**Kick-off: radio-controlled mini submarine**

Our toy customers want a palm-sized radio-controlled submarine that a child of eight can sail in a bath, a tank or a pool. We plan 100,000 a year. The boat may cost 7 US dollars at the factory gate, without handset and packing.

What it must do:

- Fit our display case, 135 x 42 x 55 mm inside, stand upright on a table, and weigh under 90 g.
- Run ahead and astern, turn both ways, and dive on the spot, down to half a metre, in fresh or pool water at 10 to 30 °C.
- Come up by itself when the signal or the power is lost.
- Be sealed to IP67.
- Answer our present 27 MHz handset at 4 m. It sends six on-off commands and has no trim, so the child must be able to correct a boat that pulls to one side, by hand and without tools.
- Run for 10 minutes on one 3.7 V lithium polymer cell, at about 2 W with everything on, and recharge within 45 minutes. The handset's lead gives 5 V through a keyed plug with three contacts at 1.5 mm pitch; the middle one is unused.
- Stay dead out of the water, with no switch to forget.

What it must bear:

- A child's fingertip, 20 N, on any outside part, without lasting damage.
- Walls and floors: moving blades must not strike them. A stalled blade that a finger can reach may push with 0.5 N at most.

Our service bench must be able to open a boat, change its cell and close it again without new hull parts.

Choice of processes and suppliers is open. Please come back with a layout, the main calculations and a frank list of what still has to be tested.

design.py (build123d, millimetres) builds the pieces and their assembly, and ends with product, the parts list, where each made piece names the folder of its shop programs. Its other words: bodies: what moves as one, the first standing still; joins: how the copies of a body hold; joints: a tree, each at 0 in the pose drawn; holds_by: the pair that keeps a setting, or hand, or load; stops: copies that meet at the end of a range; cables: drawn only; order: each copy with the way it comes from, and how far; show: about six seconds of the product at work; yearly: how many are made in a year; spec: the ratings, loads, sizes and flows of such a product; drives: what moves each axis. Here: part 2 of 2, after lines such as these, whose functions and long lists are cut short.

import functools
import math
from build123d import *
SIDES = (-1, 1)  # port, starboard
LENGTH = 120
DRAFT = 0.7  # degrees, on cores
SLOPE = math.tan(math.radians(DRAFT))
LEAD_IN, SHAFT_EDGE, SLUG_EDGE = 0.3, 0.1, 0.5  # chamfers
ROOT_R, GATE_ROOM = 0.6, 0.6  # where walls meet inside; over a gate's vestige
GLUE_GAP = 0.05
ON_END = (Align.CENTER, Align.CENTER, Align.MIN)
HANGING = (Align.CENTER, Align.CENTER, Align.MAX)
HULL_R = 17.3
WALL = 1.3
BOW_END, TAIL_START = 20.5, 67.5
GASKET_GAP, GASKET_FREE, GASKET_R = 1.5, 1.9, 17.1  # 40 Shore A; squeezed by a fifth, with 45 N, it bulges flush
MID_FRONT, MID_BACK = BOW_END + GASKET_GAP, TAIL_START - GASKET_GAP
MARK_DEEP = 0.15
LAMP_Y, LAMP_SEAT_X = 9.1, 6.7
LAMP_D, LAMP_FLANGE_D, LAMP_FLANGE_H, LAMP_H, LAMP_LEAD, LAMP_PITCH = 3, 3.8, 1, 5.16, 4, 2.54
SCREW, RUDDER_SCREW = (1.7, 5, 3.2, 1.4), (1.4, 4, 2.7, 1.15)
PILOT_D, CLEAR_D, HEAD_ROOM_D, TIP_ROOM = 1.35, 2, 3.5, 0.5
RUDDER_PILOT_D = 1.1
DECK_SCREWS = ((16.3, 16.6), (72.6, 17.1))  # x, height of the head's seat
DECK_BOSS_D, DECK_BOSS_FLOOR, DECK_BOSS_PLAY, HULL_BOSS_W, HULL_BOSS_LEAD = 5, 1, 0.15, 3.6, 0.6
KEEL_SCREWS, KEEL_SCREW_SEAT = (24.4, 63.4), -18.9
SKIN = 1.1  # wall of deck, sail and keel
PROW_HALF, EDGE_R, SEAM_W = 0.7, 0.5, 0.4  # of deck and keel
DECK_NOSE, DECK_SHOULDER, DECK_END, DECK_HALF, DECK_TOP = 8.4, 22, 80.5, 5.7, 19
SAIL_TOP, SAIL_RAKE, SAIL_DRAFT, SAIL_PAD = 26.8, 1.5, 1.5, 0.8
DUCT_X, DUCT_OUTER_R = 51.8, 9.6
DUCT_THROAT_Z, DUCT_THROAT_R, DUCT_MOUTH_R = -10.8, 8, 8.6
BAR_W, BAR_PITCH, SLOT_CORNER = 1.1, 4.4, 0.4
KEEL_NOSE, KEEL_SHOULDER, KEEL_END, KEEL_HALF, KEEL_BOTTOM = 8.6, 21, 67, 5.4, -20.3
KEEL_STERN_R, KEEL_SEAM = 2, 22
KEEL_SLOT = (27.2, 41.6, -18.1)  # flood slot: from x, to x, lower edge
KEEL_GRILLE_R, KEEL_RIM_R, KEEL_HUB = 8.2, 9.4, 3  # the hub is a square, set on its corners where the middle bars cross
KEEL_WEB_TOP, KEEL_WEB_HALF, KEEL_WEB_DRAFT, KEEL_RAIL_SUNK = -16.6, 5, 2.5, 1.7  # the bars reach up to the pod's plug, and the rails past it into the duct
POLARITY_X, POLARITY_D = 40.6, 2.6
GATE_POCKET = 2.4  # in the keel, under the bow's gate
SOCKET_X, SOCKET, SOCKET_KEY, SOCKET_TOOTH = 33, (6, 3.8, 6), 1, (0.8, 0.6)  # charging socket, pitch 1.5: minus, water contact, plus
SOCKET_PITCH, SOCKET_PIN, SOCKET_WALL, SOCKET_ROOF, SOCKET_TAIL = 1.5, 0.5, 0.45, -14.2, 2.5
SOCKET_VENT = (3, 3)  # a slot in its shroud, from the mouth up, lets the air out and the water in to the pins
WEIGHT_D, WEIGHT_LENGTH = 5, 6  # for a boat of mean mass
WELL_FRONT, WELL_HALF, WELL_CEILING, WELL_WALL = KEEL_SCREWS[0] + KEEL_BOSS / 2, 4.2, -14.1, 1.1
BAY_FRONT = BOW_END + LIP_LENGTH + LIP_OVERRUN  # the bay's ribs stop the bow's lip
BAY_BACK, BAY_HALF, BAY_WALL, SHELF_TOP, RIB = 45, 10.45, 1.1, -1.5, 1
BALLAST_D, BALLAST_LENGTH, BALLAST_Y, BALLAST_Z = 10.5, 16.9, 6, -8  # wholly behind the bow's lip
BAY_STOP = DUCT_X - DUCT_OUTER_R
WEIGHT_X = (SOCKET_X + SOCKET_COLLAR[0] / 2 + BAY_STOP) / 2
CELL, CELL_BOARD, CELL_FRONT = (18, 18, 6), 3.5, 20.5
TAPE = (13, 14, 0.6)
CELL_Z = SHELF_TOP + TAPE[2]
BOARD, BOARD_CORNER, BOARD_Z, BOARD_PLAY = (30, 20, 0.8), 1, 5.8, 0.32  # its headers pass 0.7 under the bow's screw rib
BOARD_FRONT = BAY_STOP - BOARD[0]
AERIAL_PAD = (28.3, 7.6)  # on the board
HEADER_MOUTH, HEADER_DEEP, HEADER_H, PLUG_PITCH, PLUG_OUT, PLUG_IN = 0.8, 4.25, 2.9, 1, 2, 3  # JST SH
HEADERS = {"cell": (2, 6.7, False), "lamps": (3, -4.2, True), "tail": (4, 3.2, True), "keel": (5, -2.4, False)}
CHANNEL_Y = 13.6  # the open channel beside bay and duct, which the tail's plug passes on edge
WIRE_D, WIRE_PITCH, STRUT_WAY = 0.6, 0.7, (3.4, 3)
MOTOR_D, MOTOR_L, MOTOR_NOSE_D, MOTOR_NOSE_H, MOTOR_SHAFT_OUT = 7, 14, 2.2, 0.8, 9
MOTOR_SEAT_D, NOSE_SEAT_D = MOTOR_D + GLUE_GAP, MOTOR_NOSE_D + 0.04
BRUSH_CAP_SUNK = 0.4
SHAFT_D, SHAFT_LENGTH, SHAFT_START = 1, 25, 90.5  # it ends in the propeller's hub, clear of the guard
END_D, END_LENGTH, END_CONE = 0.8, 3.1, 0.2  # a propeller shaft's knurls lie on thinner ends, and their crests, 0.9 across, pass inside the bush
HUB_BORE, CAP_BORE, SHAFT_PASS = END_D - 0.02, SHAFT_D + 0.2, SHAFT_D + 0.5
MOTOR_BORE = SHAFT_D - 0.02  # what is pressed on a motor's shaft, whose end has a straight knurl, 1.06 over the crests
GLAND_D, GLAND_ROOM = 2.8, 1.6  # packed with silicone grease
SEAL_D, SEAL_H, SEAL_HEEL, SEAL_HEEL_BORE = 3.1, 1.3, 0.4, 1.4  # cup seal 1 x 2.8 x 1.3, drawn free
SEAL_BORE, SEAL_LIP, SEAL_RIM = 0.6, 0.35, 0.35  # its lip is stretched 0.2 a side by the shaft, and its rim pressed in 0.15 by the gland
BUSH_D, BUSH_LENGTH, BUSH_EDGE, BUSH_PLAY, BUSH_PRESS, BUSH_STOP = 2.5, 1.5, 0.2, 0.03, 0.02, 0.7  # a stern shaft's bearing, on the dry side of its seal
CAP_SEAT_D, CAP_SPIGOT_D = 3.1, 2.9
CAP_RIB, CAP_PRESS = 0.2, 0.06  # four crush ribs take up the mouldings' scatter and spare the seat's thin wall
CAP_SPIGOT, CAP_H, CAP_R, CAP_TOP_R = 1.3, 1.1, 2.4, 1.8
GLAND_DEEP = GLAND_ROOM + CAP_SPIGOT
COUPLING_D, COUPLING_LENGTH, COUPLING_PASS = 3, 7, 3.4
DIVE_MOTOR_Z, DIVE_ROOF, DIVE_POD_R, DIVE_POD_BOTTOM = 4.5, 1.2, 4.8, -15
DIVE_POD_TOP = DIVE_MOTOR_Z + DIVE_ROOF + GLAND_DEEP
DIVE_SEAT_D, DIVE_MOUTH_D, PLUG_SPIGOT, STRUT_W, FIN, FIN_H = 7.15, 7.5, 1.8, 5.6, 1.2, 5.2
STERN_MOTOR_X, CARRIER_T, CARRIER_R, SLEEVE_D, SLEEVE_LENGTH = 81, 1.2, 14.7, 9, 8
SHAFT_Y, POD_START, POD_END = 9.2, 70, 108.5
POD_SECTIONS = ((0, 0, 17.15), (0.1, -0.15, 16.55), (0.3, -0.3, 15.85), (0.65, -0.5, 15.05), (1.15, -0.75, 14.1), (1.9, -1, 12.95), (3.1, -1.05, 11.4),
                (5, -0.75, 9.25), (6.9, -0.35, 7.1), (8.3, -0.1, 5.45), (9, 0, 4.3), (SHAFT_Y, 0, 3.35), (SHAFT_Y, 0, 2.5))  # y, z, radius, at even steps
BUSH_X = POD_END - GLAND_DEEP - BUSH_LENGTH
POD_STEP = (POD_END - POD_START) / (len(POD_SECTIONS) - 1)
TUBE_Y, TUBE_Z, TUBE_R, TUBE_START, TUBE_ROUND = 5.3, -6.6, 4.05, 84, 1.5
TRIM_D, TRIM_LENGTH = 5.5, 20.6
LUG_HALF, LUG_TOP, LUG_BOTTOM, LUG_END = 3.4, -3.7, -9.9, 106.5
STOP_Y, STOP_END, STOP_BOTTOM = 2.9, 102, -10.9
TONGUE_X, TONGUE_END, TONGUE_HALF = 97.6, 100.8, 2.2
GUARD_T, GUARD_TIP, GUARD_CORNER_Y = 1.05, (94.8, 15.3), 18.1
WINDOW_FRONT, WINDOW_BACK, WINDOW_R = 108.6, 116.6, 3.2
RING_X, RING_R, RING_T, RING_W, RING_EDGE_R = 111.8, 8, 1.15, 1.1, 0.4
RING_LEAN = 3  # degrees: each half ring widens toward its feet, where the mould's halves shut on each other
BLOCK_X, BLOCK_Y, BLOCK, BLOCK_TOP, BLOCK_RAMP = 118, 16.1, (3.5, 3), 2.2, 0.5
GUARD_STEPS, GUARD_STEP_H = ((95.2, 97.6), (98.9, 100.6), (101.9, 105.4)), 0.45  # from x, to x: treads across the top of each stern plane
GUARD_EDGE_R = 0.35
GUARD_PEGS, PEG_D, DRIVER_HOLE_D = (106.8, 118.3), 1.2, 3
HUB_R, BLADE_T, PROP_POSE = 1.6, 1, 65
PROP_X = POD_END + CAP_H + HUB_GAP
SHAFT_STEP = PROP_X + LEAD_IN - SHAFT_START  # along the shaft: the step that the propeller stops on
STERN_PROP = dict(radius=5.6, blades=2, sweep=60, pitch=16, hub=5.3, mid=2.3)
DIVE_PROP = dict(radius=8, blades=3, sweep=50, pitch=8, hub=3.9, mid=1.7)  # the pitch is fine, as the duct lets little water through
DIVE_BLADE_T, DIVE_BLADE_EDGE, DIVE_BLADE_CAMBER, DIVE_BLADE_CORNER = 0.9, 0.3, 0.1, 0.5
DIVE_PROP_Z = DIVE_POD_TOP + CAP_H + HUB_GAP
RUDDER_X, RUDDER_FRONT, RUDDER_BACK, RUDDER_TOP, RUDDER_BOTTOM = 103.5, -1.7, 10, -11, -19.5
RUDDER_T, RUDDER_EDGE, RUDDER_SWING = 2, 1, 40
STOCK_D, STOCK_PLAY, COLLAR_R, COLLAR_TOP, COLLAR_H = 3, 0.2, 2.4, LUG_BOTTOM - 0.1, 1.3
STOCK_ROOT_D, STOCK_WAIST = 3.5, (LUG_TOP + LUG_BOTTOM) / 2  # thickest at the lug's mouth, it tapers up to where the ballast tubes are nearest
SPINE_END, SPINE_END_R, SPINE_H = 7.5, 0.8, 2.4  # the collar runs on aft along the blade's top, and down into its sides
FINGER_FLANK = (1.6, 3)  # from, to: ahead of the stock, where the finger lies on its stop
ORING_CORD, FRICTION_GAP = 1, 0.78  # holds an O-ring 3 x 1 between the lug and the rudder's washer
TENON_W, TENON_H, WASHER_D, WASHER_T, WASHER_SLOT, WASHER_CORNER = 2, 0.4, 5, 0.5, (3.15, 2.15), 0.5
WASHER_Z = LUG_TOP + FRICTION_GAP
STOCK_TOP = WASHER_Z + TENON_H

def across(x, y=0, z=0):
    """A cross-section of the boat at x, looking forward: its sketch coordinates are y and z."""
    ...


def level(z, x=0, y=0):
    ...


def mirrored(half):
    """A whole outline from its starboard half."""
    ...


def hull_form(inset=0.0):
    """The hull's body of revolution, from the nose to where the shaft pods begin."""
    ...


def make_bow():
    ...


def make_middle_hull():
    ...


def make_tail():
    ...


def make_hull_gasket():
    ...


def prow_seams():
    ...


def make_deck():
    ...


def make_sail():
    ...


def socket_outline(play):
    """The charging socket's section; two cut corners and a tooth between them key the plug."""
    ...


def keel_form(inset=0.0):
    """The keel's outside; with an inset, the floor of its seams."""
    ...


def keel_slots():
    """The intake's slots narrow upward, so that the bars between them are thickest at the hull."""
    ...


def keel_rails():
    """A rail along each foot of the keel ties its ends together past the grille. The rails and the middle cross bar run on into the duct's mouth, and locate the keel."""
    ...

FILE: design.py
def make_keel():
    floor = KEEL_BOTTOM + SKIN
    with BuildPart() as marks:  # a seam across the keel, one round its grille, and the plus pole's mark
        with BuildSketch(level(KEEL_BOTTOM - 1)):
            with Locations((KEEL_SEAM, 0)):
                Rectangle(SEAM_W, 3 * KEEL_HALF)
            add(prow_seams())
            with Locations((DUCT_X, 0)):
                Circle(KEEL_RIM_R + SEAM_W / 2)
                Circle(KEEL_RIM_R - SEAM_W / 2, mode=Mode.SUBTRACT)
            with Locations((POLARITY_X, 0)):
                Circle(POLARITY_D / 2)
                for turn in (0, 90):
                    Rectangle(POLARITY_D - 0.6, 0.5, rotation=turn, mode=Mode.SUBTRACT)
        extrude(amount=6)
        add(keel_form(MARK_DEEP), mode=Mode.SUBTRACT)
    with BuildPart() as keel:
        add(keel_form())
        add(marks.part, mode=Mode.SUBTRACT)
        add(hull_form(), mode=Mode.SUBTRACT)
        with BuildSketch(level(floor)):
            with Locations((WELL_FRONT, 0)):
                Rectangle(BAY_STOP - WELL_FRONT, 2 * WELL_HALF, align=(Align.MIN, Align.CENTER))
        extrude(amount=4, taper=-1, mode=Mode.SUBTRACT)
        with BuildSketch(level(-HULL_R - GATE_ROOM, BOW_END - LEAD_IN)):  # room for the vestige of the bow's gate
            RectangleRounded(GATE_POCKET, GATE_POCKET, LEAD_IN)
        extrude(amount=2 * GATE_ROOM, taper=-DRAFT, mode=Mode.SUBTRACT)
        with BuildSketch(level(KEEL_WEB_TOP, DUCT_X)):  # the bars are webs of the keel's whole depth
            Circle(KEEL_GRILLE_R - LEAD_IN)
            Rectangle(2 * KEEL_GRILLE_R, 2 * KEEL_WEB_HALF, mode=Mode.INTERSECT)
            Rectangle(2 * KEEL_GRILLE_R + 0.2, BAR_W + 2 * LEAD_IN)
        extrude(amount=-SKIN)
        add(keel_slots(), mode=Mode.SUBTRACT)
        add(keel_rails())
        with Locations(((KEEL_SLOT[0] + KEEL_SLOT[1]) / 2, 0, KEEL_SLOT[2])):
            Box(KEEL_SLOT[1] - KEEL_SLOT[0], 3 * KEEL_HALF, 3, align=ON_END, mode=Mode.SUBTRACT)
        extrude(Pos(SOCKET_X, 0, floor) * socket_outline(0.15), amount=-SKIN, mode=Mode.SUBTRACT)
        with Locations(*((x, 0, KEEL_SCREW_SEAT) for x in KEEL_SCREWS)):
            Cylinder(HEAD_ROOM_D / 2, 2, align=HANGING, mode=Mode.SUBTRACT)
            Cylinder(CLEAR_D / 2, 3, align=ON_END, mode=Mode.SUBTRACT)
    return keel.part


def ring_slice(up, inner, outer):
    """Half of a ring or disc round the starboard shaft, between the guard ring's two leaning faces."""
    foot = RING_W + 2 * RING_R * math.tan(math.radians(RING_LEAN))
    with BuildPart() as half:
        with BuildSketch(Plane(origin=(RING_X, SHAFT_Y, 0), x_dir=(1, 0, 0), z_dir=(0, -up, 0))):
            Trapezoid(foot, RING_R + 1, 90 - RING_LEAN, align=(Align.CENTER, Align.MIN))
        extrude(amount=RING_R + 1, both=True)
        with BuildSketch(across(RING_X, SHAFT_Y)):
            Circle(outer)
            if inner:
                Circle(inner, mode=Mode.SUBTRACT)
        extrude(amount=foot, both=True, mode=Mode.INTERSECT)
    return half.part


def guard_plan():
    """The stern frame from above: a tongue for the tail, a notch for each pod and a window for each propeller."""
    pod = [(POD_START + k * POD_STEP, y, r + GLUE_GAP) for k, (y, _, r) in enumerate(POD_SECTIONS)][-6:]
    pod.append((PROP_X, *pod[-1][1:]))  # on past the seal's cap
    with BuildSketch() as plan:
        Polygon(*mirrored([(TONGUE_X, 0), (TONGUE_X, TONGUE_HALF - LEAD_IN), (TONGUE_X + LEAD_IN, TONGUE_HALF), (TONGUE_END, TONGUE_HALF), (TONGUE_END, SHAFT_Y),
                           (GUARD_TIP[0], SHAFT_Y), GUARD_TIP, (LENGTH, GUARD_CORNER_Y), (LENGTH, 0)]), align=None)
        for side in SIDES:
            Polygon(*((x, side * (y + r)) for x, y, r in pod), *((x, side * (y - r)) for x, y, r in pod[:1:-1]), (pod[0][0], side * SHAFT_Y), align=None, mode=Mode.SUBTRACT)
            with Locations(((WINDOW_FRONT + WINDOW_BACK) / 2, side * SHAFT_Y)):
                RectangleRounded(WINDOW_BACK - WINDOW_FRONT, 2 * (RING_R - RING_T) + 0.1, WINDOW_R, mode=Mode.SUBTRACT)
        with Locations((RUDDER_X, 0)):  # lets the rudder's screw out
            Circle(DRIVER_HOLE_D / 2, mode=Mode.SUBTRACT)
    return plan.sketch


def guard_half(up):
    """Half of the stern frame, from the seam at z = 0 up (1) or down (-1): plate and two half rings. It is cemented to the other half and along the pods, and touches neither shaft."""
    with BuildPart() as rings:
        add(ring_slice(up, RING_R - RING_T, RING_R))
        fillet(rings.edges().filter_by(GeomType.ELLIPSE), RING_EDGE_R)
        mirror(about=Plane.XZ)
    with BuildPart() as guard:
        extrude(guard_plan(), amount=GUARD_T, dir=(0, 0, up))
        rim = guard.edges().filter_by_position(Axis.Z, up * GUARD_T - 0.01, up * GUARD_T + 0.01)
        fillet(rim.filter_by(lambda edge: edge.length > 2 * RING_R), GUARD_EDGE_R)
        add(rings.part)
    return guard.part


def guard_steps():
    """Raised treads on both stern planes, from the pod out to the rounded edge."""
    (x, y), inset = GUARD_TIP, GUARD_EDGE_R + 0.05
    with BuildPart() as steps:
        with BuildSketch(level(GUARD_T)):
            for front, back in GUARD_STEPS:
                with Locations((front, SHAFT_Y)):
                    Rectangle(back - front, GUARD_CORNER_Y, align=(Align.MIN, Align.MIN))
            add(guard_plan(), mode=Mode.INTERSECT)
            Polygon((x, 0), (LENGTH, 0), (LENGTH, GUARD_CORNER_Y - inset), (x, y - inset), align=None, mode=Mode.INTERSECT)
        extrude(amount=GUARD_STEP_H, dir=(0, 0, 1))
        mirror(about=Plane.XZ)
    return steps.part


def make_upper_guard():
    with BuildPart() as blocks:  # on the aft corners, with sloping fronts
        for z, ramp, lean in ((GUARD_T / 2, 0, 0), (BLOCK_TOP, BLOCK_RAMP, 0.2)):
            with BuildSketch(level(z, BLOCK_X + ramp / 2, BLOCK_Y)):
                RectangleRounded(BLOCK[0] - ramp - lean, BLOCK[1] - lean, LEAD_IN)
        loft(ruled=True)
        mirror(about=Plane.XZ)
    with BuildPart() as guard:
        add(guard_half(1))
        add(guard_steps())
        add(blocks.part)
        with Locations(*((x, 0, 0) for x in GUARD_PEGS)):
            Cylinder(PEG_D / 2 + GLUE_GAP, GUARD_T, align=ON_END, mode=Mode.SUBTRACT)
    return guard.part


def make_lower_guard():
    with BuildPart() as guard:
        add(guard_half(-1))
        with Locations(*((x, 0, 0) for x in GUARD_PEGS)):
            Cylinder(PEG_D / 2, GUARD_T, align=ON_END)
        chamfer(guard.edges().group_by(Axis.Z)[-1], 0.2)
    return guard.part


def teardrop(front, back):
    """A section with straight flanks between a large circle and a small one aft of it, each (x, radius)."""
    lean = (front[1] - back[1]) / (back[0] - front[0])
    a, b = ((x + r * lean, r * math.sqrt(1 - lean**2)) for x, r in (front, back))
    with BuildSketch() as section:
        with BuildLine():
            ThreePointArc((a[0], -a[1]), (front[0] - front[1], 0), a)
            Line(a, b)
            ThreePointArc(b, (back[0] + back[1], 0), (b[0], -b[1]))
            Line((b[0], -b[1]), (a[0], -a[1]))
        make_face()
    return section.sketch


def rudder_spine():
    """Carries the blade's trailing half into the collar; it lies under the tubes that it swings past."""
    root = teardrop((0, COLLAR_R - 0.05), (SPINE_END, SPINE_END_R))
    tip = teardrop((RUDDER_FRONT + RUDDER_T / 2, RUDDER_T / 2 - 0.05), (SPINE_END, RUDDER_EDGE / 2))
    with BuildPart() as spine:
        extrude(Pos(0, 0, RUDDER_TOP) * root, amount=COLLAR_TOP - COLLAR_H - RUDDER_TOP, dir=(0, 0, 1))
        loft([Pos(0, 0, COLLAR_TOP - COLLAR_H) * root, Pos(0, 0, RUDDER_TOP - SPINE_H) * tip], ruled=True)
    return spine.part


def make_rudder():
    """About its own axis. An O-ring on top draws the collar against the lug and holds the setting; a flank of the finger lies on a stop at full swing."""
    r, swing, reach = STOCK_D / 2, math.radians(RUDDER_SWING), STOP_Y - 0.02
    flank = [(-s * math.cos(swing) - reach * math.sin(swing), reach * math.cos(swing) - s * math.sin(swing)) for s in FINGER_FLANK]
    nose, edge = (RUDDER_FRONT + RUDDER_T / 2, RUDDER_T / 2), (RUDDER_BACK - RUDDER_EDGE / 2, RUDDER_EDGE / 2)
    with BuildPart() as rudder:
        with BuildSketch(level(RUDDER_TOP)):
            for x, half in (nose, edge):
                with Locations((x, 0)):
                    Circle(half)
            Polygon(*mirrored([nose, edge]), align=None)
        extrude(amount=RUDDER_BOTTOM - RUDDER_TOP)
        add(rudder_spine())
        with BuildSketch(level(COLLAR_TOP)):
            Circle(COLLAR_R)
            Polygon(*mirrored([*flank[::-1], (-COLLAR_R / 2, 0.85 * COLLAR_R)]), align=None)
        extrude(amount=-COLLAR_H)
        with BuildSketch(Plane.XZ):
            Polygon((0, COLLAR_TOP), (STOCK_ROOT_D / 2, COLLAR_TOP), (STOCK_ROOT_D / 2, LUG_BOTTOM + LEAD_IN), (r, STOCK_WAIST), (r, STOCK_TOP - SHAFT_EDGE), (r - SHAFT_EDGE, STOCK_TOP), (0, STOCK_TOP), align=None)
        revolve(axis=Axis.Z)
        with Locations(*((0, side * (TENON_W / 2 + r), WASHER_Z) for side in SIDES)):
            Box(STOCK_D, STOCK_D, TENON_H, align=ON_END, mode=Mode.SUBTRACT)
        with Locations((0, 0, STOCK_TOP)):
            Cylinder(RUDDER_PILOT_D / 2, RUDDER_SCREW[1] + TIP_ROOM, align=HANGING, mode=Mode.SUBTRACT)
    return rudder.part


def make_rudder_washer():
    """Keyed on the stock's tenon, so that the O-ring's friction can't turn the screw."""
    with BuildPart() as washer:
        with BuildSketch():
            Circle(WASHER_D / 2)
            RectangleRounded(*WASHER_SLOT, WASHER_CORNER, mode=Mode.SUBTRACT)
        extrude(amount=WASHER_T)
    return washer.part


def screw_surface(radius, sweep, pitch, mid, hand, below, above):
    """A slice of helicoid about z, centred on +x: from `below` to `above` a surface that rises by the pitch."""
    with BuildPart() as slab:
        for k in range(-3, 4):
            angle = k * sweep / 6
            way = Vector(1, 0, 0).rotate(Axis.Z, angle)
            with BuildSketch(Plane(origin=(0, 0, mid + hand * pitch * angle / 360), x_dir=way, z_dir=way.cross(Vector(0, 0, 1)))):
                Polygon((HUB_R - 0.6, below), (radius, below), (radius, above), (HUB_R - 0.6, above), align=None)
        loft()
    return slab.part


def stern_blade(hand, radius, sweep, pitch, hub, mid, **_):
    half = math.radians(sweep / 2)
    with BuildPart() as blade:
        with BuildSketch() as outline:
            with BuildLine():
                corners = [(radius * math.cos(half), side * radius * math.sin(half)) for side in SIDES]
                roots = [((HUB_R - 0.3) * math.cos(half + 0.2), side * (HUB_R - 0.3) * math.sin(half + 0.2)) for side in SIDES]
                ThreePointArc(corners[0], (radius, 0), corners[1])
                Polyline(corners[1], roots[1], roots[0], corners[0])
            make_face()
            leading, trailing = outline.vertices().group_by(Axis.X)[-1].sort_by(Axis.Y)[::hand]
            fillet(leading, 0.3 * radius)
            fillet(outline.vertices().sort_by_distance(trailing)[0], 0.5)
        extrude(amount=hub)
        add(screw_surface(radius + 0.5, sweep + 30, pitch, mid, hand, -BLADE_T / 2, BLADE_T / 2), mode=Mode.INTERSECT)
    return blade.part


def dive_blade(radius, sweep, pitch, hub, mid, **_):
    """Right-handed, and lens-shaped in section: it thins to a land at both edges, and bulges toward the intake."""
    half, root = math.radians(sweep / 2), HUB_R - 0.6
    with BuildPart() as blade:
        for k in range(-3, 4):
            angle = k * (sweep + 4) / 6
            full = 1 - (2 * angle / sweep) ** 2
            way = Vector(1, 0, 0).rotate(Axis.Z, angle)
            with BuildSketch(Plane(origin=way * root + (0, 0, mid + pitch * angle / 360 - full * DIVE_BLADE_CAMBER), x_dir=way, z_dir=way.cross(Vector(0, 0, 1)))):
                Rectangle(radius, DIVE_BLADE_EDGE + full * (DIVE_BLADE_T - DIVE_BLADE_EDGE), align=(Align.MIN, Align.CENTER))
        loft()
        with BuildSketch() as outline:
            with BuildLine():
                corners = [(radius * math.cos(half), side * radius * math.sin(half)) for side in SIDES]
                ThreePointArc(corners[0], (radius, 0), corners[1])
                Polyline(corners[1], (0, 0), corners[0])
            make_face()
            fillet(outline.vertices().group_by(Axis.X)[-1], DIVE_BLADE_CORNER)
        extrude(amount=hub, mode=Mode.INTERSECT)
    return blade.part


def propeller(blade, bore, grip, blades, hub, **_):
    """Along z from the hub's front face; it is pressed onto its shaft."""
    with BuildPart() as prop:
        with BuildSketch(Plane.XZ) as section:
            Polygon((bore / 2 + LEAD_IN, 0), (HUB_R + 0.03, 0), (HUB_R - 0.03, hub), (bore / 2 if grip >= hub else 0, hub),
                    *(() if grip >= hub else ((0, grip), (bore / 2, grip))), (bore / 2, LEAD_IN), align=None)
            fillet(section.vertices().group_by(Axis.Y)[-1].sort_by(Axis.X)[-1], 0.8)
        revolve(axis=Axis.Z)
        with PolarLocations(0, blades):
            add(blade)
    return prop.part


def make_port_propeller():
    return propeller(stern_blade(1, **STERN_PROP), HUB_BORE, STERN_PROP["hub"], **STERN_PROP)


def make_starboard_propeller():
    return propeller(stern_blade(-1, **STERN_PROP), HUB_BORE, STERN_PROP["hub"], **STERN_PROP)


def make_dive_propeller():
    return propeller(dive_blade(**DIVE_PROP), MOTOR_BORE, DIVE_MOTOR_Z + MOTOR_SHAFT_OUT - DIVE_PROP_Z, **DIVE_PROP)


def make_motor_carrier():
    """Along z from the motors' front faces: two cups on a bulkhead, whose notch rides on the tail's top rib. A motor slips in with its coupling and shaft,
    and can lean a degree in the draft: it lines up with the shaft's bush, and is glued as it then lies."""
    notch = DECK_SCREWS[1][1] - SCREW[1] - TIP_ROOM - 1.2
    with BuildPart() as carrier:
        with Locations((0, 0, -SLEEVE_LENGTH)):
            Cylinder(CARRIER_R, CARRIER_T, align=ON_END)
        with BuildSketch(level(CARRIER_T)) as cups:
            with Locations(*((side * SHAFT_Y, 0) for side in SIDES)):
                Circle(SLEEVE_D / 2)
            Rectangle(2 * SHAFT_Y, CARRIER_T)
            fillet(cups.vertices().filter_by_position(Axis.X, -SHAFT_Y, SHAFT_Y), 2 * ROOT_R)
        extrude(amount=-SLEEVE_LENGTH, taper=-DRAFT)
        face = carrier.faces().filter_by(Plane.XY).sort_by(Axis.Z)[1]
        fillet(face.inner_wires().edges(), ROOT_R)
        chamfer(carrier.edges().filter_by(GeomType.CIRCLE).group_by(SortBy.RADIUS)[-1].sort_by(Axis.Z)[-1], LEAD_IN - 0.05)
        with Locations((0, notch, -SLEEVE_LENGTH)):
            Box(HULL_BOSS_W + 0.4, CARRIER_R, CARRIER_T, align=(Align.CENTER, Align.MIN, Align.MIN), mode=Mode.SUBTRACT)
        split(bisect_by=Plane(origin=(0, GATE_ROOM - CARRIER_R, 0), z_dir=(0, 1, 0)), keep=Keep.TOP)  # a flat sinks the gate
        with Locations(*((side * SHAFT_Y, 0, 0) for side in SIDES)):
            Cone(MOTOR_SEAT_D / 2 + SLEEVE_LENGTH * SLOPE, MOTOR_SEAT_D / 2, SLEEVE_LENGTH, align=HANGING, mode=Mode.SUBTRACT)
            Cylinder(COUPLING_PASS / 2, CARRIER_T, align=ON_END, mode=Mode.SUBTRACT)
        with Locations(*((side * SHAFT_Y, 0, -SLEEVE_LENGTH) for side in SIDES)):
            Cone(MOTOR_D / 2 + LEAD_IN, MOTOR_SEAT_D / 2, 2 * LEAD_IN, align=ON_END, mode=Mode.SUBTRACT)
    return carrier.part


def make_pod_plug():
    r = DIVE_MOUTH_D / 2 - GLUE_GAP
    with BuildPart() as plug:
        with BuildSketch(Plane.XZ):
            Polygon((0, -1.4), (r - 1, -1.4), (DIVE_POD_R - 0.1, -0.6), (DIVE_POD_R - 0.1, 0), (r, 0), (r - 0.03, PLUG_SPIGOT - LEAD_IN), (r - LEAD_IN, PLUG_SPIGOT),
                    (r - 1.1, PLUG_SPIGOT), (r - 1.2, -0.2), (0, -0.2), align=None)
        revolve(axis=Axis.Z)
    return plug.part

def make_seal_cap():
    """Pressed in up to its flange, it keeps seal and grease in their pocket, and the propeller's hub shuts it in. Its bore touches the shaft only under a knock."""
    r, bore = CAP_SPIGOT_D / 2, CAP_BORE / 2
    with BuildPart() as cap:
        with BuildSketch(Plane.XZ):
            Polygon((bore + 0.1, -CAP_SPIGOT), (r - 0.1, -CAP_SPIGOT), (r, LEAD_IN - CAP_SPIGOT), (r, 0), (CAP_R, 0), (CAP_R - 0.05, 0.5), (CAP_TOP_R, CAP_H), (bore, CAP_H), (bore, LEAD_IN - CAP_SPIGOT), align=None)
        revolve(axis=Axis.Z)
        with BuildSketch():
            for turn in (0, 90):
                Rectangle(2 * CAP_R, CAP_RIB, rotation=turn)
            Circle((CAP_SEAT_D + CAP_PRESS) / 2, mode=Mode.INTERSECT)
            Circle(r - 0.1, mode=Mode.SUBTRACT)
        extrude(amount=LEAD_IN - CAP_SPIGOT)
    return cap.part


def make_coupling():
    """About its middle; a web between the two bores stops both shafts."""
    end, web = COUPLING_LENGTH / 2, (SHAFT_START - STERN_MOTOR_X - MOTOR_SHAFT_OUT) / 2
    fore, aft = ([(COUPLING_D / 2 - 0.06, way * end), (bore / 2 + LEAD_IN, way * end), (bore / 2, way * (end - LEAD_IN)), (bore / 2, way * web), (0, way * web)]
                 for way, bore in ((-1, MOTOR_BORE), (1, HUB_BORE)))
    return revolved([*fore[::-1], (COUPLING_D / 2, 0), *aft])


def slug(d, length, edge):
    with BuildPart() as part:
        Cylinder(d / 2, length, align=ON_END)
        chamfer(part.edges().filter_by(GeomType.CIRCLE), edge)
    return part.part


def shaft_end(step, tip):
    """Radius and z along a shaft's thinner end, from the cone that leads it into bush and seal to the tip."""
    # Its knurl is drawn smooth
    way = math.copysign(1, tip - step)
    return [(SHAFT_D / 2, step - way * END_CONE), (END_D / 2, step), (END_D / 2, tip - way * SHAFT_EDGE), (END_D / 2 - SHAFT_EDGE, tip), (0, tip)]


def revolved(section):
    with BuildPart() as part:
        with BuildSketch(Plane.XZ):
            Polygon(*section, align=None)
        revolve(axis=Axis.Z)
    return part.part


def shaft_section():
    return [*shaft_end(END_LENGTH, 0)[::-1], *shaft_end(SHAFT_STEP, SHAFT_LENGTH)]


def make_propeller_shaft():
    return revolved(shaft_section())


def make_main_ballast():
    return slug(BALLAST_D, BALLAST_LENGTH, SLUG_EDGE)


def make_tail_ballast():
    return slug(TRIM_D, TRIM_LENGTH, SLUG_EDGE)


def make_keel_weight():
    return slug(WEIGHT_D, WEIGHT_LENGTH, SLUG_EDGE)


def make_receiver_board():
    """From the middle of its front edge."""
    with BuildPart() as board:
        with BuildSketch():
            RectangleRounded(*BOARD[:2], BOARD_CORNER, align=(Align.MIN, Align.CENTER))
        extrude(amount=BOARD[2])
    return board.part


# Bought parts


def make_motor():
    with BuildPart() as can:
        Cylinder(MOTOR_D / 2, MOTOR_L, align=HANGING)
        fillet(can.edges().group_by(Axis.Z)[-1], 0.4)
        Cylinder(MOTOR_NOSE_D / 2, MOTOR_NOSE_H, align=ON_END)
        with Locations((0, 0, -MOTOR_L)):
            Cylinder(MOTOR_D / 2 - 0.5, BRUSH_CAP_SUNK, align=ON_END, mode=Mode.SUBTRACT)
            Cylinder(SHAFT_D / 2 + 0.03, MOTOR_L + MOTOR_NOSE_H, align=ON_END, mode=Mode.SUBTRACT)
    return can.part


def make_motor_shaft():
    """Its back end lies open in the brush cap, where an anvil backs it while a coupling or propeller is pressed on."""
    # Its knurl is drawn smooth
    back, r = BRUSH_CAP_SUNK - MOTOR_L, SHAFT_D / 2
    return revolved([(0, back), (r, back), (r, MOTOR_SHAFT_OUT - SHAFT_EDGE), (r - SHAFT_EDGE, MOTOR_SHAFT_OUT), (0, MOTOR_SHAFT_OUT)])


def make_shaft_seal():
    """From its heel; the cup opens toward the water, whose pressure adds to the grip of lip and rim."""
    lip, heel, rim = SEAL_BORE / 2, SEAL_HEEL_BORE / 2, SEAL_D / 2
    return revolved([(heel, 0), (GLAND_D / 2 - 0.05, 0), (rim, SEAL_H - LEAD_IN), (rim, SEAL_H), (rim - SEAL_RIM, SEAL_H), (heel + SEAL_LIP, SEAL_HEEL), (heel + SEAL_LIP - 0.1, SEAL_HEEL),
                     (lip + SEAL_LIP, SEAL_H), (lip, SEAL_H), (heel - 0.05, SEAL_HEEL)])


def make_shaft_bush():
    with BuildPart() as bush:
        Cylinder(BUSH_D / 2, BUSH_LENGTH, align=ON_END)
        Cylinder((SHAFT_D + BUSH_PLAY) / 2, BUSH_LENGTH, align=ON_END, mode=Mode.SUBTRACT)
        chamfer(bush.edges().filter_by(GeomType.CIRCLE), BUSH_EDGE)
    return bush.part


def make_friction_ring():
    with BuildPart() as ring:
        Torus((STOCK_D + ORING_CORD) / 2, ORING_CORD / 2)
    return ring.part


def make_lamp():
    with BuildPart() as lamp:
        Cylinder(LAMP_D / 2, LAMP_H, align=ON_END)
        fillet(lamp.edges().group_by(Axis.Z)[-1], LAMP_D / 2 - 0.01)
        Cylinder(LAMP_FLANGE_D / 2, LAMP_FLANGE_H, align=ON_END)
        with GridLocations(LAMP_PITCH, 0, 2, 1):
            Box(0.5, 0.5, LAMP_LEAD, align=HANGING)
    return lamp.part


def make_cell():
    """From the front of its protection board."""
    with BuildPart() as cell:
        with Locations((CELL_BOARD, 0, 0)):
            Box(*CELL, align=(Align.MIN, Align.CENTER, Align.MIN))
        fillet(cell.edges().filter_by(Axis.X), 1.5)
        with Locations((0, 0, 0.5)):
            Box(CELL_BOARD, CELL[1] - 2, 3, align=(Align.MIN, Align.CENTER, Align.MIN))
    return cell.part


def make_foam_tape():
    with BuildPart() as tape:
        Box(*TAPE, align=ON_END)
    return tape.part


def make_charging_socket():
    """From the face that its pins leave by; the mouth looks down."""
    with BuildPart() as socket:
        extrude(socket_outline(0), amount=-SOCKET[2])
        with BuildSketch(level(-1.5)):
            add(socket_outline(-SOCKET_WALL))
            with Locations((0, SOCKET_WALL - SOCKET[1] / 2)):
                Rectangle(*SOCKET_TOOTH, align=(Align.CENTER, Align.MIN), mode=Mode.SUBTRACT)
        extrude(amount=-SOCKET[2], mode=Mode.SUBTRACT)
        with Locations((0, SOCKET[1] / 2, -SOCKET[2])):
            Box(SOCKET_VENT[0], 3 * SOCKET_WALL, SOCKET_VENT[1], align=ON_END, mode=Mode.SUBTRACT)
        with Locations((0, 0, SOCKET_TAIL)), GridLocations(SOCKET_PITCH, 0, 3, 1):
            Box(SOCKET_PIN, SOCKET_PIN, SOCKET_TAIL + SOCKET[2] - 1, align=HANGING)
    return socket.part


def plug_nose(ways, play):
    """The section of a JST SH plug's nose, with its key ribs."""
    with BuildSketch(Plane.YZ) as nose:
        with Locations((0, HEADER_H / 2)):
            Rectangle(ways * PLUG_PITCH + 0.4 + play, 1.8 + play)
        with Locations((0, HEADER_H / 2 + 0.5)):
            Rectangle(ways * PLUG_PITCH + 1, 0.5)
    return nose.sketch


def header(ways):
    """JST SH side-entry header, from the lower edge of its mouth."""
    with BuildPart() as part:
        Box(HEADER_DEEP, ways * PLUG_PITCH + 2, HEADER_H, align=(Align.MIN, Align.CENTER, Align.MIN))
        extrude(plug_nose(ways, 0), amount=PLUG_IN, mode=Mode.SUBTRACT)
    return part.part


def plug(ways):
    with BuildPart() as part:
        with Locations((0, 0, HEADER_H / 2)):
            Box(PLUG_OUT, ways * PLUG_PITCH + 1, HEADER_H - 0.3, align=(Align.MAX, Align.CENTER, Align.CENTER))
        extrude(plug_nose(ways, 0.04), amount=PLUG_IN)
    return part.part


def make_two_way_header():
    return header(2)


def make_three_way_header():
    return header(3)


def make_four_way_header():
    return header(4)


def make_five_way_header():
    return header(5)


def make_two_way_plug():
    return plug(2)


def make_three_way_plug():
    return plug(3)


def make_four_way_plug():
    return plug(4)


def make_five_way_plug():
    return plug(5)


def tapping_screw(d, length, head_d, head_h):
    with BuildPart() as screw:
        with BuildSketch(Plane.XZ) as section:
            Polygon((0, -length), (0.15, -length), (d / 2, 0.8 * d - length), (d / 2, 0), (head_d / 2, 0), (head_d / 2, head_h), (0, head_h), align=None)
            fillet(section.vertices().group_by(Axis.Y)[-1].sort_by(Axis.X)[-1], 0.5 * head_h)
        revolve(axis=Axis.Z)
        with BuildSketch(level(head_h)):
            for turn in (0, 90):
                Rectangle(0.55 * head_d, 0.14 * head_d, rotation=turn)
        extrude(amount=-0.6 * head_h, mode=Mode.SUBTRACT)
    return screw.part


def make_screw():
    return tapping_screw(*SCREW)


def make_rudder_screw():
    return tapping_screw(*RUDDER_SCREW)


# The boat stands on its keel, bow toward -y.
BOAT = Pos(0, -LENGTH / 2, -KEEL_BOTTOM) * Rot(0, 0, 90)
PLUG_BACK = BOARD_FRONT + HEADER_MOUTH - PLUG_OUT
AFT, AHEAD, UP, DOWN = (1, 0, 0), (-1, 0, 0), (0, 0, 1), (0, 0, -1)


def upright(x, y, z):
    return BOAT * Pos(x, y, z)


def inverted(x, y, z):
    return BOAT * Pos(x, y, z) * Rot(180, 0, 0)


def lengthwise(x, y=0, z=0):
    """The piece's z points aft."""
    return BOAT * across(x, y, z).location


def on_board(lead):
    x, (_, y, top) = BOARD_FRONT + HEADER_MOUTH, HEADERS[lead]
    return upright(x, y, BOARD_Z + BOARD[2]) if top else inverted(x, y, BOARD_Z)


def way(direction):
    x, y, z = direction
    return [-y, x, z]


def at(x, y, z):
    return [round(v, 3) for v in (-y, x - LENGTH / 2, z - KEEL_BOTTOM)]


def wire(colour, *stations):
    return {"d": WIRE_D, "finish": f"{colour} pvc", "through": [["hull", at(*point), way(direction)] for point, direction in stations]}


def plug_way(lead, pin):
    """Where a wire leaves its plug; pin 1 lies to starboard on top of the board, and to port under it."""
    ways, y, top = HEADERS[lead]
    up = 1 if top else -1
    return PLUG_BACK, y + up * ((ways + 1) / 2 - pin) * PLUG_PITCH, BOARD_Z + BOARD[2] / 2 + up * (BOARD[2] + HEADER_H) / 2


def stern_motor_wire(pin, side, pole, colour):
    """From the tail's plug round to starboard, past the bay and the duct, to the brush cap; a bight behind the duct lets the tail hang clear while the plug is drawn through."""
    start, lane = plug_way("tail", pin), (2.5 - pin) * WIRE_PITCH
    z, end = 3.6 + lane, (STERN_MOTOR_X - MOTOR_L + BRUSH_CAP_SUNK, side * (SHAFT_Y + 1.4 * pole), 0)
    bight = [((59.5, 11.5, lane - 6), AFT)] if side > 0 else [((58.5, 11.5, lane - 6), (1, -0.5, 0)), ((63.2, 0, lane - 6), (0, -1, 0)), ((62.5, end[1] + 1, -3), (0, -0.5, 1))]
    return wire(colour, (start, AHEAD), ((8.6, start[1] + 1.5, z + 1.4), (0, 0.7, -1)), ((11.5, 10.2, z - 1), (1, 1, 0)), ((19, CHANNEL_Y, z), AFT),
                ((BAY_FRONT, CHANNEL_Y, z), AFT), ((DUCT_X, CHANNEL_Y, z), AFT), *bight, (end, AFT))


def down_the_bow(pin):
    """From the keel's plug forward and down, ahead of the cell."""
    x, y, z = plug_way("keel", pin)
    return ((x, y, z), AHEAD), ((x - 2.2, y, z - 2.2), DOWN), ((x - 2.2, y, -3), DOWN)


def dive_motor_wire(pin, pole, colour):
    """Aft between the ballast slugs and through the strut."""
    y = pole * WIRE_PITCH / 2
    return wire(colour, *down_the_bow(pin), ((18, y, DUCT_THROAT_Z + 0.5), AFT), ((BAY_FRONT, y, DUCT_THROAT_Z), AFT),
                ((DUCT_X - MOTOR_D / 2 - 0.2, y, DUCT_THROAT_Z), AFT), ((DUCT_X - 1.4, y, DIVE_MOTOR_Z - MOTOR_L + BRUSH_CAP_SUNK), (0.3, 0, 1)))


def socket_wire(pin, place, side, colour):
    """Aft along the keelson to one of the socket's pins, from the front or along its side; the plus pin is the aft one."""
    reach, z = (SOCKET_PIN + WIRE_D) / 2, SOCKET_ROOF + SOCKET_TAIL - 0.3
    x, y = SOCKET_X + place * SOCKET_PITCH - reach * (not side), side * PLUG_PITCH
    return wire(colour, *down_the_bow(pin), ((19, y, z), AFT), ((x - 1.5, y, z), AFT), ((x, side * reach, z), AFT))


def lamp_lead(side, pole, inboard=False):
    """The outboard side of a lamp's lead near its end, or its inboard side further in; the cathode is the upper one."""
    x, y = LAMP_SEAT_X + LAMP_FLANGE_H + LAMP_LEAD, (0.4 + WIRE_D) / 2
    return (x - 2, side * (LAMP_Y - y), pole * LAMP_PITCH / 2) if inboard else (x - 0.4, side * (LAMP_Y + y), pole * LAMP_PITCH / 2)


def lamp_wire(pin, side, pole, colour):
    """From the lamps' plug in a loop along one side of the bow, long enough to be plugged in with the bow held clear of the middle hull."""
    start, out = plug_way("lamps", pin), 0.4 * pole
    return wire(colour, (start, AHEAD), ((6.6, start[1] + 0.8, 2.5), DOWN), ((10.5, side * (5.4 + out), -6.8 - out), (1, 0.8 * side, 0)),
                ((18.5, side * (9.4 + out), -6.8 - out), (1, 0.5 * side, 0)), ((21.4 + out, side * (11.2 + out), -4), (0, 0.3 * side, 1)),
                ((18.5, side * (11.6 + out), out - 1.2), AHEAD), (lamp_lead(side, pole), AHEAD))


def cell_wire(pin, colour):
    (x, y, top), z = plug_way("cell", pin), CELL_Z + 0.9
    return wire(colour, ((x, y, top), AHEAD), ((x - 2.1, y - 1.2, (top + z) / 2), DOWN), ((x + 1, y - 1.5, z), AFT), ((CELL_FRONT, y - 1.5, z + 0.5), AFT))


def put(copies, direction, travel):
    return {"put": copies.split(", "), "from": way(direction), "travel": travel}


def moulded(folder, material="ABS", finish="#46535e plastic", **more):
    return {"folder": folder, "material": material, "finish": finish, **more}


if __name__ == "__main__":
    gasket, motor, motor_shaft, seal, cap = make_hull_gasket(), make_motor(), make_motor_shaft(), make_shaft_seal(), make_seal_cap()
    coupling, shaft, ballast, trim = make_coupling(), make_propeller_shaft(), make_main_ballast(), make_tail_ballast()
    lamp, screw, bush = make_lamp(), make_screw(), make_shaft_bush()

    def on_shafts(x, z):
        """Port, starboard and dive: on the stern shafts at x, and on the dive shaft at z."""
        return [*(lengthwise(x, side * SHAFT_Y) for side in SIDES), upright(DUCT_X, 0, z)]

    assembly = Compound(children=[
        BOAT * make_middle_hull(),  # Middle hull-1
        BOAT * make_bow(),  # Bow-1
        BOAT * make_tail(),  # Tail-1
        *[lengthwise(x + GASKET_GAP / 2) * gasket for x in (BOW_END, MID_BACK)],  # Hull gasket
        BOAT * make_deck(),  # Deck-1
        BOAT * make_sail(),  # Sail-1
        BOAT * make_keel(),  # Keel-1
        BOAT * make_upper_guard(),  # Upper guard-1
        BOAT * make_lower_guard(),  # Lower guard-1
        upright(RUDDER_X, 0, 0) * make_rudder(),  # Rudder-1
        upright(RUDDER_X, 0, WASHER_Z) * make_rudder_washer(),  # Rudder washer-1
        upright(RUDDER_X, 0, WASHER_Z + WASHER_T) * make_rudder_screw(),  # Rudder screw-1
        upright(RUDDER_X, 0, LUG_TOP + FRICTION_GAP / 2) * make_friction_ring(),  # Friction ring-1
        lengthwise(STERN_MOTOR_X) * make_motor_carrier(),  # Motor carrier-1
        *[place * motor for place in on_shafts(STERN_MOTOR_X, DIVE_MOTOR_Z)],  # Motor
        *[place * motor_shaft for place in on_shafts(STERN_MOTOR_X, DIVE_MOTOR_Z)],  # Motor shaft
        *[place * seal for place in on_shafts(POD_END - GLAND_DEEP, DIVE_POD_TOP - GLAND_DEEP)],  # Shaft seal
        *[lengthwise(BUSH_X, side * SHAFT_Y) * bush for side in SIDES],  # Shaft bush
        *[place * cap for place in on_shafts(POD_END, DIVE_POD_TOP)],  # Seal cap
        *[lengthwise((STERN_MOTOR_X + MOTOR_SHAFT_OUT + SHAFT_START) / 2, side * SHAFT_Y) * coupling for side in SIDES],  # Coupling
        *[lengthwise(SHAFT_START, side * SHAFT_Y) * shaft for side in SIDES],  # Propeller shaft
        lengthwise(PROP_X, -SHAFT_Y) * Rot(0, 0, PROP_POSE) * make_port_propeller(),  # Port propeller-1
        lengthwise(PROP_X, SHAFT_Y) * Rot(0, 0, -PROP_POSE) * make_starboard_propeller(),  # Starboard propeller-1
        upright(DUCT_X, 0, DIVE_PROP_Z) * make_dive_propeller(),  # Dive propeller-1
        upright(DUCT_X, 0, DIVE_POD_BOTTOM) * make_pod_plug(),  # Pod plug-1
        *[lengthwise(BAY_STOP - BALLAST_LENGTH, side * BALLAST_Y, BALLAST_Z) * ballast for side in SIDES],  # Main ballast
        *[lengthwise(POD_END - WALL - TRIM_LENGTH, side * TUBE_Y, TUBE_Z) * trim for side in SIDES],  # Tail ballast
        upright(WEIGHT_X, WEIGHT_LENGTH / 2, WELL_CEILING - WEIGHT_D / 2) * Rot(90, 0, 0) * make_keel_weight(),  # Keel weight-1
        upright(SOCKET_X, 0, SOCKET_ROOF) * make_charging_socket(),  # Charging socket-1
        upright(BAY_STOP - 1.5 - TAPE[0] / 2, 0, SHELF_TOP + 0.05) * make_foam_tape(),  # Foam tape-1
        upright(CELL_FRONT, 0, CELL_Z) * make_cell(),  # Cell-1
        upright(BOARD_FRONT, 0, BOARD_Z) * make_receiver_board(),  # Receiver board-1
        on_board("cell") * make_two_way_header(),  # Two-way header-1
        on_board("lamps") * make_three_way_header(),  # Three-way header-1
        on_board("tail") * make_four_way_header(),  # Four-way header-1
        on_board("keel") * make_five_way_header(),  # Five-way header-1
        on_board("cell") * make_two_way_plug(),  # Two-way plug-1
        on_board("lamps") * make_three_way_plug(),  # Three-way plug-1
        on_board("tail") * make_four_way_plug(),  # Four-way plug-1
        on_board("keel") * make_five_way_plug(),  # Five-way plug-1
        *[lengthwise(LAMP_SEAT_X + LAMP_FLANGE_H, side * LAMP_Y) * Rot(180, 0, 90) * lamp for side in SIDES],  # Lamp
        *[upright(x, 0, seat) * screw for x, seat in DECK_SCREWS],  # Screw
        *[inverted(x, 0, KEEL_SCREW_SEAT) * screw for x in KEEL_SCREWS],  # Screw
    ])

MOTOR = "coreless motor 7 x 14, shaft 1 with a knurled end, open at the back, 3.7 V, 16000 rpm free, 12 ohm, 0.2 A, stall 0.62 mNm"
RUNNING = dict(rated=0.0003, peak=0.0005, brake=False)  # N m at the propeller: the motor's at 0.2 A and stalled through its bridge, less 0.07 mN m for the seal, which drags with 0.04 and breaks away with 0.16
PLUG_SIZES = {2: "Two-way", 3: "Three-way", 4: "Four-way", 5: "Five-way"}

product = {
    "name": "Radio-controlled mini submarine",
    "yearly": 100000,
    "pieces": {
        "Middle hull": moulded("middle_hull"),
        "Bow": moulded("bow"),
        "Tail": moulded("tail"),
        "Hull gasket": moulded("hull_gasket", "silicone", "#46535e rubber"),
        "Deck": moulded("deck"),
        "Sail": moulded("sail"),
        "Keel": moulded("keel"),
        "Upper guard": moulded("upper_guard"),
        "Lower guard": moulded("lower_guard"),
        "Rudder": moulded("rudder", "acetal (POM)"),
        "Motor carrier": moulded("motor_carrier", finish="white plastic"),
        "Pod plug": moulded("pod_plug"),
        "Seal cap": moulded("seal_cap", "acetal (POM)"),
        "Coupling": moulded("coupling", "acetal (POM)", "white plastic"),
        "Port propeller": moulded("port_propeller", "PP", "#39444d plastic"),
        "Starboard propeller": moulded("starboard_propeller", "PP", "#39444d plastic"),
        "Dive propeller": moulded("dive_propeller", "PP", "#39444d plastic"),
        "Propeller shaft": {"folder": "propeller_shaft", "material": "stainless steel 304", "finish": "stainless steel"},
        "Main ballast": {"folder": "main_ballast", "material": "cold-heading steel C10C", "finish": "zinc steel"},
        "Tail ballast": {"folder": "tail_ballast", "material": "cold-heading steel C10C", "finish": "zinc steel"},
        "Keel weight": {"folder": "keel_weight", "material": "stainless steel 304", "finish": "stainless steel"},
        "Rudder washer": {"folder": "rudder_washer", "material": "stainless steel 304", "finish": "stainless steel"},
        "Receiver board": {"folder": "receiver_board", "material": "FR4", "finish": "green"},
        "Motor": {"bought": MOTOR, "material": "steel, nickel plated", "finish": "nickel", "grams": 2.3},
        "Motor shaft": {"bought": MOTOR, "material": "stainless steel", "finish": "steel", "grams": 0.15},
        "Shaft seal": {"bought": "miniature rubber cup seal for a 1 mm shaft, 1 x 2.8 x 1.3, lip bore 0.6 +-0.08", "material": "rubber NBR, 50 Shore A", "finish": "black rubber"},
        "Shaft bush": {"bought": "sintered bronze bush 1 x 2.5 x 1.5, oil-soaked", "material": "sintered bronze", "finish": "bronze", "grams": 0.04},
        "Friction ring": {"bought": "ORING 3x1", "material": "rubber NBR, 70 Shore A", "finish": "black rubber"},
        "Lamp": {"bought": "LED 3", "finish": "#2050ff clear"},
        "Cell": {"bought": "lithium polymer pouch cell 601818, 3.7 V, 120 mAh, 20C, 3C charge, with protection board and thermal cut-out", "material": "foil pouch, lithium polymer", "finish": "silver foil", "grams": 3.9},
        "Foam tape": {"bought": "double-sided foam tape 13 x 14 x 0.6", "material": "foam", "finish": "white foam", "grams": 0.02},
        "Charging socket": {"bought": "keyed charging socket with a slotted shroud, 3 gilt pins, pitch 1.5, 5 V, 1 A, with leads", "material": "PA6", "finish": "black plastic", "grams": 0.15},
        **{f"{size} header": {"bought": f"JST SH header SM0{n}B-SRSS-TB, {n} pins, 1 A", "material": "PA6", "finish": "ivory plastic", "grams": round(0.03 + 0.015 * n, 3)} for n, size in PLUG_SIZES.items()},
        **{f"{size} plug": {"bought": f"JST SH plug SHR-0{n}V-S, {n} crimped contacts, 1 A", "material": "PBT", "finish": "white plastic", "grams": round(0.01 + 0.015 * n, 3)} for n, size in PLUG_SIZES.items()},
        "Screw": {"bought": "TAPPING 1.7x5", "material": "stainless steel", "finish": "stainless steel"},
        "Rudder screw": {"bought": "TAPPING 1.4x4", "material": "stainless steel", "finish": "stainless steel"},
    },
    "bodies": {
        "hull": ["Middle hull-1"],
        "port shaft": ["Motor shaft-1", "Coupling-1", "Propeller shaft-1", "Port propeller-1"],
        "starboard shaft": ["Motor shaft-2", "Coupling-2", "Propeller shaft-2", "Starboard propeller-1"],
        "dive shaft": ["Motor shaft-3", "Dive propeller-1"],
        "rudder": ["Rudder-1", "Friction ring-1", "Rudder washer-1", "Rudder screw-1"],
    },
    # Bow and tail snap into the middle hull, whose beads hold the gaskets squeezed, and the screwed deck locks them; the cell is built in. All shafts hold by their knurls.
    # Glue is solvent cement between ABS pieces, the tape's own adhesive at the cell, and epoxy elsewhere, which also pots lamps and socket.
    "joins": [
        ["Bow-1", "Middle hull-1", "snap"], ["Tail-1", "Middle hull-1", "snap"], ["Pod plug-1", "Middle hull-1", "glue"],
        ["Sail-1", "Deck-1", "glue"], ["Motor carrier-1", "Tail-1", "glue"],
        ["Upper guard-1", "Tail-1", "glue"], ["Lower guard-1", "Tail-1", "glue"], ["Lower guard-1", "Upper guard-1", "glue"],
        ["Charging socket-1", "Middle hull-1", "glue"], ["Receiver board-1", "Middle hull-1", "glue"],
        ["Foam tape-1", "Middle hull-1", "glue"], ["Cell-1", "Foam tape-1", "glue"],
        ["Motor-3", "Middle hull-1", "glue"], ["Seal cap-3", "Middle hull-1", "press"], ["Dive propeller-1", "Motor shaft-3", "press"],
        ["Port propeller-1", "Propeller shaft-1", "press"], ["Starboard propeller-1", "Propeller shaft-2", "press"],
        *([f"{piece}-{k}", seat, how] for k in (1, 2) for piece, seat, how in (
            ("Motor", "Motor carrier-1", "glue"), ("Shaft bush", "Tail-1", "press"), ("Seal cap", "Tail-1", "press"), ("Motor shaft", f"Coupling-{k}", "press"), ("Propeller shaft", f"Coupling-{k}", "press"),
            ("Main ballast", "Middle hull-1", "glue"), ("Tail ballast", "Tail-1", "glue"), ("Lamp", "Bow-1", "glue"))),
        ["Keel weight-1", "Middle hull-1", "glue"],
        *(join for size in PLUG_SIZES.values() for join in ([f"{size} header-1", "Receiver board-1", "solder"], [f"{size} plug-1", f"{size} header-1", "press"])),
    ],
    # A stern shaft runs in the motor's bushes and in the bush beside its seal; the dive shaft in its motor's.
    "joints": [
        {"name": "port propeller", "type": "hinge", "on": "hull", "moves": "port shaft", "at": at(RING_X, -SHAFT_Y, 0), "axis": way(AFT)},
        {"name": "starboard propeller", "type": "hinge", "on": "hull", "moves": "starboard shaft", "at": at(RING_X, SHAFT_Y, 0), "axis": way(AFT)},
        {"name": "dive propeller", "type": "hinge", "on": "hull", "moves": "dive shaft", "at": at(DUCT_X, 0, DIVE_PROP_Z), "axis": way(UP)},
        {"name": "rudder", "type": "hinge", "on": "hull", "moves": "rudder", "at": at(RUDDER_X, 0, LUG_BOTTOM), "axis": way(UP),
         "range": [-RUDDER_SWING, RUDDER_SWING], "holds_by": ["Friction ring-1", "Tail-1"]},
    ],
    "stops": [{"joint": "rudder", "at": side * RUDDER_SWING, "between": ["Rudder-1", "Tail-1"]} for side in SIDES],
    # In water a stern propeller reaches 7900 rpm and pushes with about 0.1 N; the dive propeller 5900 rpm, and presses the boat down with 0.034 N, against 0.012 N of buoyancy.
    "drives": [
        {"joint": "port propeller", "by": ["Motor-1", "Motor shaft-1"], "speed": 47000, **RUNNING},
        {"joint": "starboard propeller", "by": ["Motor-2", "Motor shaft-2"], "speed": 47000, **RUNNING},
        {"joint": "dive propeller", "by": ["Motor-3", "Motor shaft-3"], "speed": 38000, **RUNNING},
    ],
    # Rails: VBAT, 3.0 to 4.2 V from the cell through J1; VM, the same through the stall guard's shunt R5, 0.53 A with all three motors running and 0.86 A with all stalled;
    #   +2V8, 2 mA from the regulator U3 for the receiver alone, which the controller U1 enables; VCHG, 5 V from a plain USB lead or the transmitter,
    #   through the keel socket and J4 to the charger U2, which gives the cell 0.26 A up to 4.20 V and keeps its voltage off the wet pins.
    # Starboard motor: bridge Q4 to Q7, plug J3. Port motor: bridge Q8 to Q11, plug J3. Dive motor: bridge Q12 to Q15, plug J4.
    #   A stern motor takes 0.17 A, the dive motor 0.19 A, and each 0.29 A stalled, which U1 cuts after half a second; a bridge bears 0.63 A, a plug and its thin-walled 0.08 mm2 wires 1 A.
    # Lamps: transistor Q3 and a resistor each, plug J2. Water contact: the socket's middle pin against its minus pin, an input of U1, plug J4. Aerial: soldered to the receiver's pad, open at its far end.
    # All leads are soldered and crimped on the bench; those of dive motor and socket pass their holes singly, and then click into their plug. Nothing is soldered in the hull.
    # There is no switch or stop button: without a signal U1 stops all three motors, and the boat floats up; out of the water it switches the receiver off and sleeps.
    "cables": [
        stern_motor_wire(1, 1, 1, "white"), stern_motor_wire(2, 1, -1, "black"), stern_motor_wire(3, -1, -1, "red"), stern_motor_wire(4, -1, 1, "blue"),
        dive_motor_wire(5, 1, "red"), dive_motor_wire(4, -1, "blue"),
        cell_wire(1, "red"), cell_wire(2, "black"),
        socket_wire(1, -1, 0, "black"), socket_wire(2, 1, -1, "red"), socket_wire(3, 0, 1, "green"),
        lamp_wire(1, 1, 1, "black"), lamp_wire(2, 1, -1, "yellow"), lamp_wire(3, -1, -1, "yellow"),
        wire("black", (lamp_lead(1, 1, inboard=True), (0, -1, 0)), (lamp_lead(-1, 1, inboard=True), (0, -1, 0))),  # ground runs on from the starboard lamp
        wire("white", ((BOARD_FRONT + AERIAL_PAD[0], AERIAL_PAD[1], BOARD_Z + BOARD[2]), UP), ((36, 6, 13), AHEAD), ((25.5, 5, 13.2), AHEAD), ((20.5, 0, 13.8), (0, -1, 0)),
             ((25.5, -5, 13.2), AFT), ((BAY_STOP, -5, 14), AFT)),
    ],
    "order": [
        {"put": ["Middle hull-1"]},
        put("Motor-3, Motor shaft-3", DOWN, 35),  # its leads go ahead of it, through the strut
        put("Shaft seal-3", UP, 15),  # over a thin sleeve that covers the knurl
        put("Seal cap-3", UP, 15),
        put("Dive propeller-1", UP, 12),  # an anvil backs the shaft through the open pod
        put("Pod plug-1", DOWN, 10),
        put("Charging socket-1", DOWN, 10),  # its leads go ahead of it, through the pocket's roof
        put("Main ballast-1, Main ballast-2", AHEAD, 25),
        {"group": "cell", "steps": [{"put": ["Cell-1"]}, put("Foam tape-1", DOWN, 5)]},
        {"put": ["@cell"], "path": [way((0, 0, 0.4)), way((-25, 0, 0))]},
        {"group": "board", "steps": [
            {"put": ["Receiver board-1"]},
            put("Three-way header-1, Four-way header-1", UP, 5),
            put("Two-way header-1, Five-way header-1", DOWN, 5)]},
        put("@board", AHEAD, 25),
        *({"group": f"drive {k}", "steps": [
            {"put": [f"Motor-{k}", f"Motor shaft-{k}"]},
            put(f"Coupling-{k}", AFT, 8),  # an anvil backs the motor's shaft
            put(f"Propeller shaft-{k}", AFT, 8)]} for k in (1, 2)),
        {"group": "guard", "steps": [{"put": ["Upper guard-1"]}, put("Lower guard-1", DOWN, 12)]},
        {"group": "tail", "steps": [
            {"put": ["Tail-1"]},
            put("Tail ballast-1, Tail ballast-2", AHEAD, 48),
            put("Shaft bush-1, Shaft bush-2", AFT, 8),
            put("Motor carrier-1", AHEAD, 25),
            *(put(f"@drive {k}", AHEAD, 58) for k in (1, 2)),  # each motor is glued only once its shaft turns freely in the bush
            put("Shaft seal-1, Shaft seal-2", AFT, 16),  # over a thimble that covers the knurl
            put("Seal cap-1, Seal cap-2", AFT, 16),
            put("Port propeller-1, Starboard propeller-1", AFT, 12),  # up to the shafts' steps; the anvils reach in through the tail's mouth
            put("Rudder-1", DOWN, 12),
            put("Friction ring-1", UP, 12),
            put("Rudder washer-1", UP, 12),
            put("Rudder screw-1", UP, 14),
            put("@guard", AFT, 28),
            put("Hull gasket-2", AHEAD, 8)]},
        put("Four-way plug-1", AHEAD, 6),  # once it is drawn forward through the starboard channel
        put("@tail", AFT, 10),
        {"group": "bow", "steps": [{"put": ["Bow-1"]}, put("Lamp-1, Lamp-2", AFT, 26), put("Hull gasket-1", AFT, 8)]},
        put("Three-way plug-1, Five-way plug-1", AHEAD, 6),
        put("Two-way plug-1", AHEAD, 6),
        put("@bow", AHEAD, 18),
        put("Keel weight-1", DOWN, 8),  # as long as the float test asks
        put("Keel-1", DOWN, 10),
        put("Screw-3, Screw-4", DOWN, 10),
        {"group": "deck", "steps": [{"put": ["Deck-1"]}, put("Sail-1", UP, 5)]},
        put("@deck", UP, 10),
        put("Screw-1, Screw-2", UP, 10),
    ],
    "show": [
        {"move": {"rudder": 35}, "seconds": 0.4},
        {"move": {"rudder": -35}, "seconds": 0.6},
        {"move": {"rudder": 0}, "seconds": 0.4},
        {"light": True, "seconds": 0.3},
        {"move": {"dive propeller": -720}, "seconds": 0.7, "steady": True},
        {"move": {"port propeller": -1080, "starboard propeller": 1080, "dive propeller": -1800}, "seconds": 1.2, "steady": True},
        {"move": {"port propeller": -1800, "starboard propeller": 360, "dive propeller": -2520}, "seconds": 0.8, "steady": True},
        {"move": {"port propeller": -1080, "starboard propeller": 1080, "dive propeller": -3240}, "seconds": 0.8, "steady": True},
        {"move": {"port propeller": 0, "starboard propeller": 0, "dive propeller": -2160}, "seconds": 1.1},
    ],
    "spec": {
        "size": [LENGTH, 2 * GUARD_CORNER_Y, SAIL_TOP - KEEL_BOTTOM],
        "grams": 76.3,
        "volts": 3.7,
        "watts": 2,
        "run_hours": 0.17,
        "ip": 67,  # it dives to half a metre
        "flows": [{"of": "water", "bar": 0.05, "in": at(DUCT_X - 2.2, 3, KEEL_BOTTOM + 0.5), "out": at(DUCT_X + 2.2, 3, DECK_TOP - 0.5), "bore": 2.5}],
    },
}
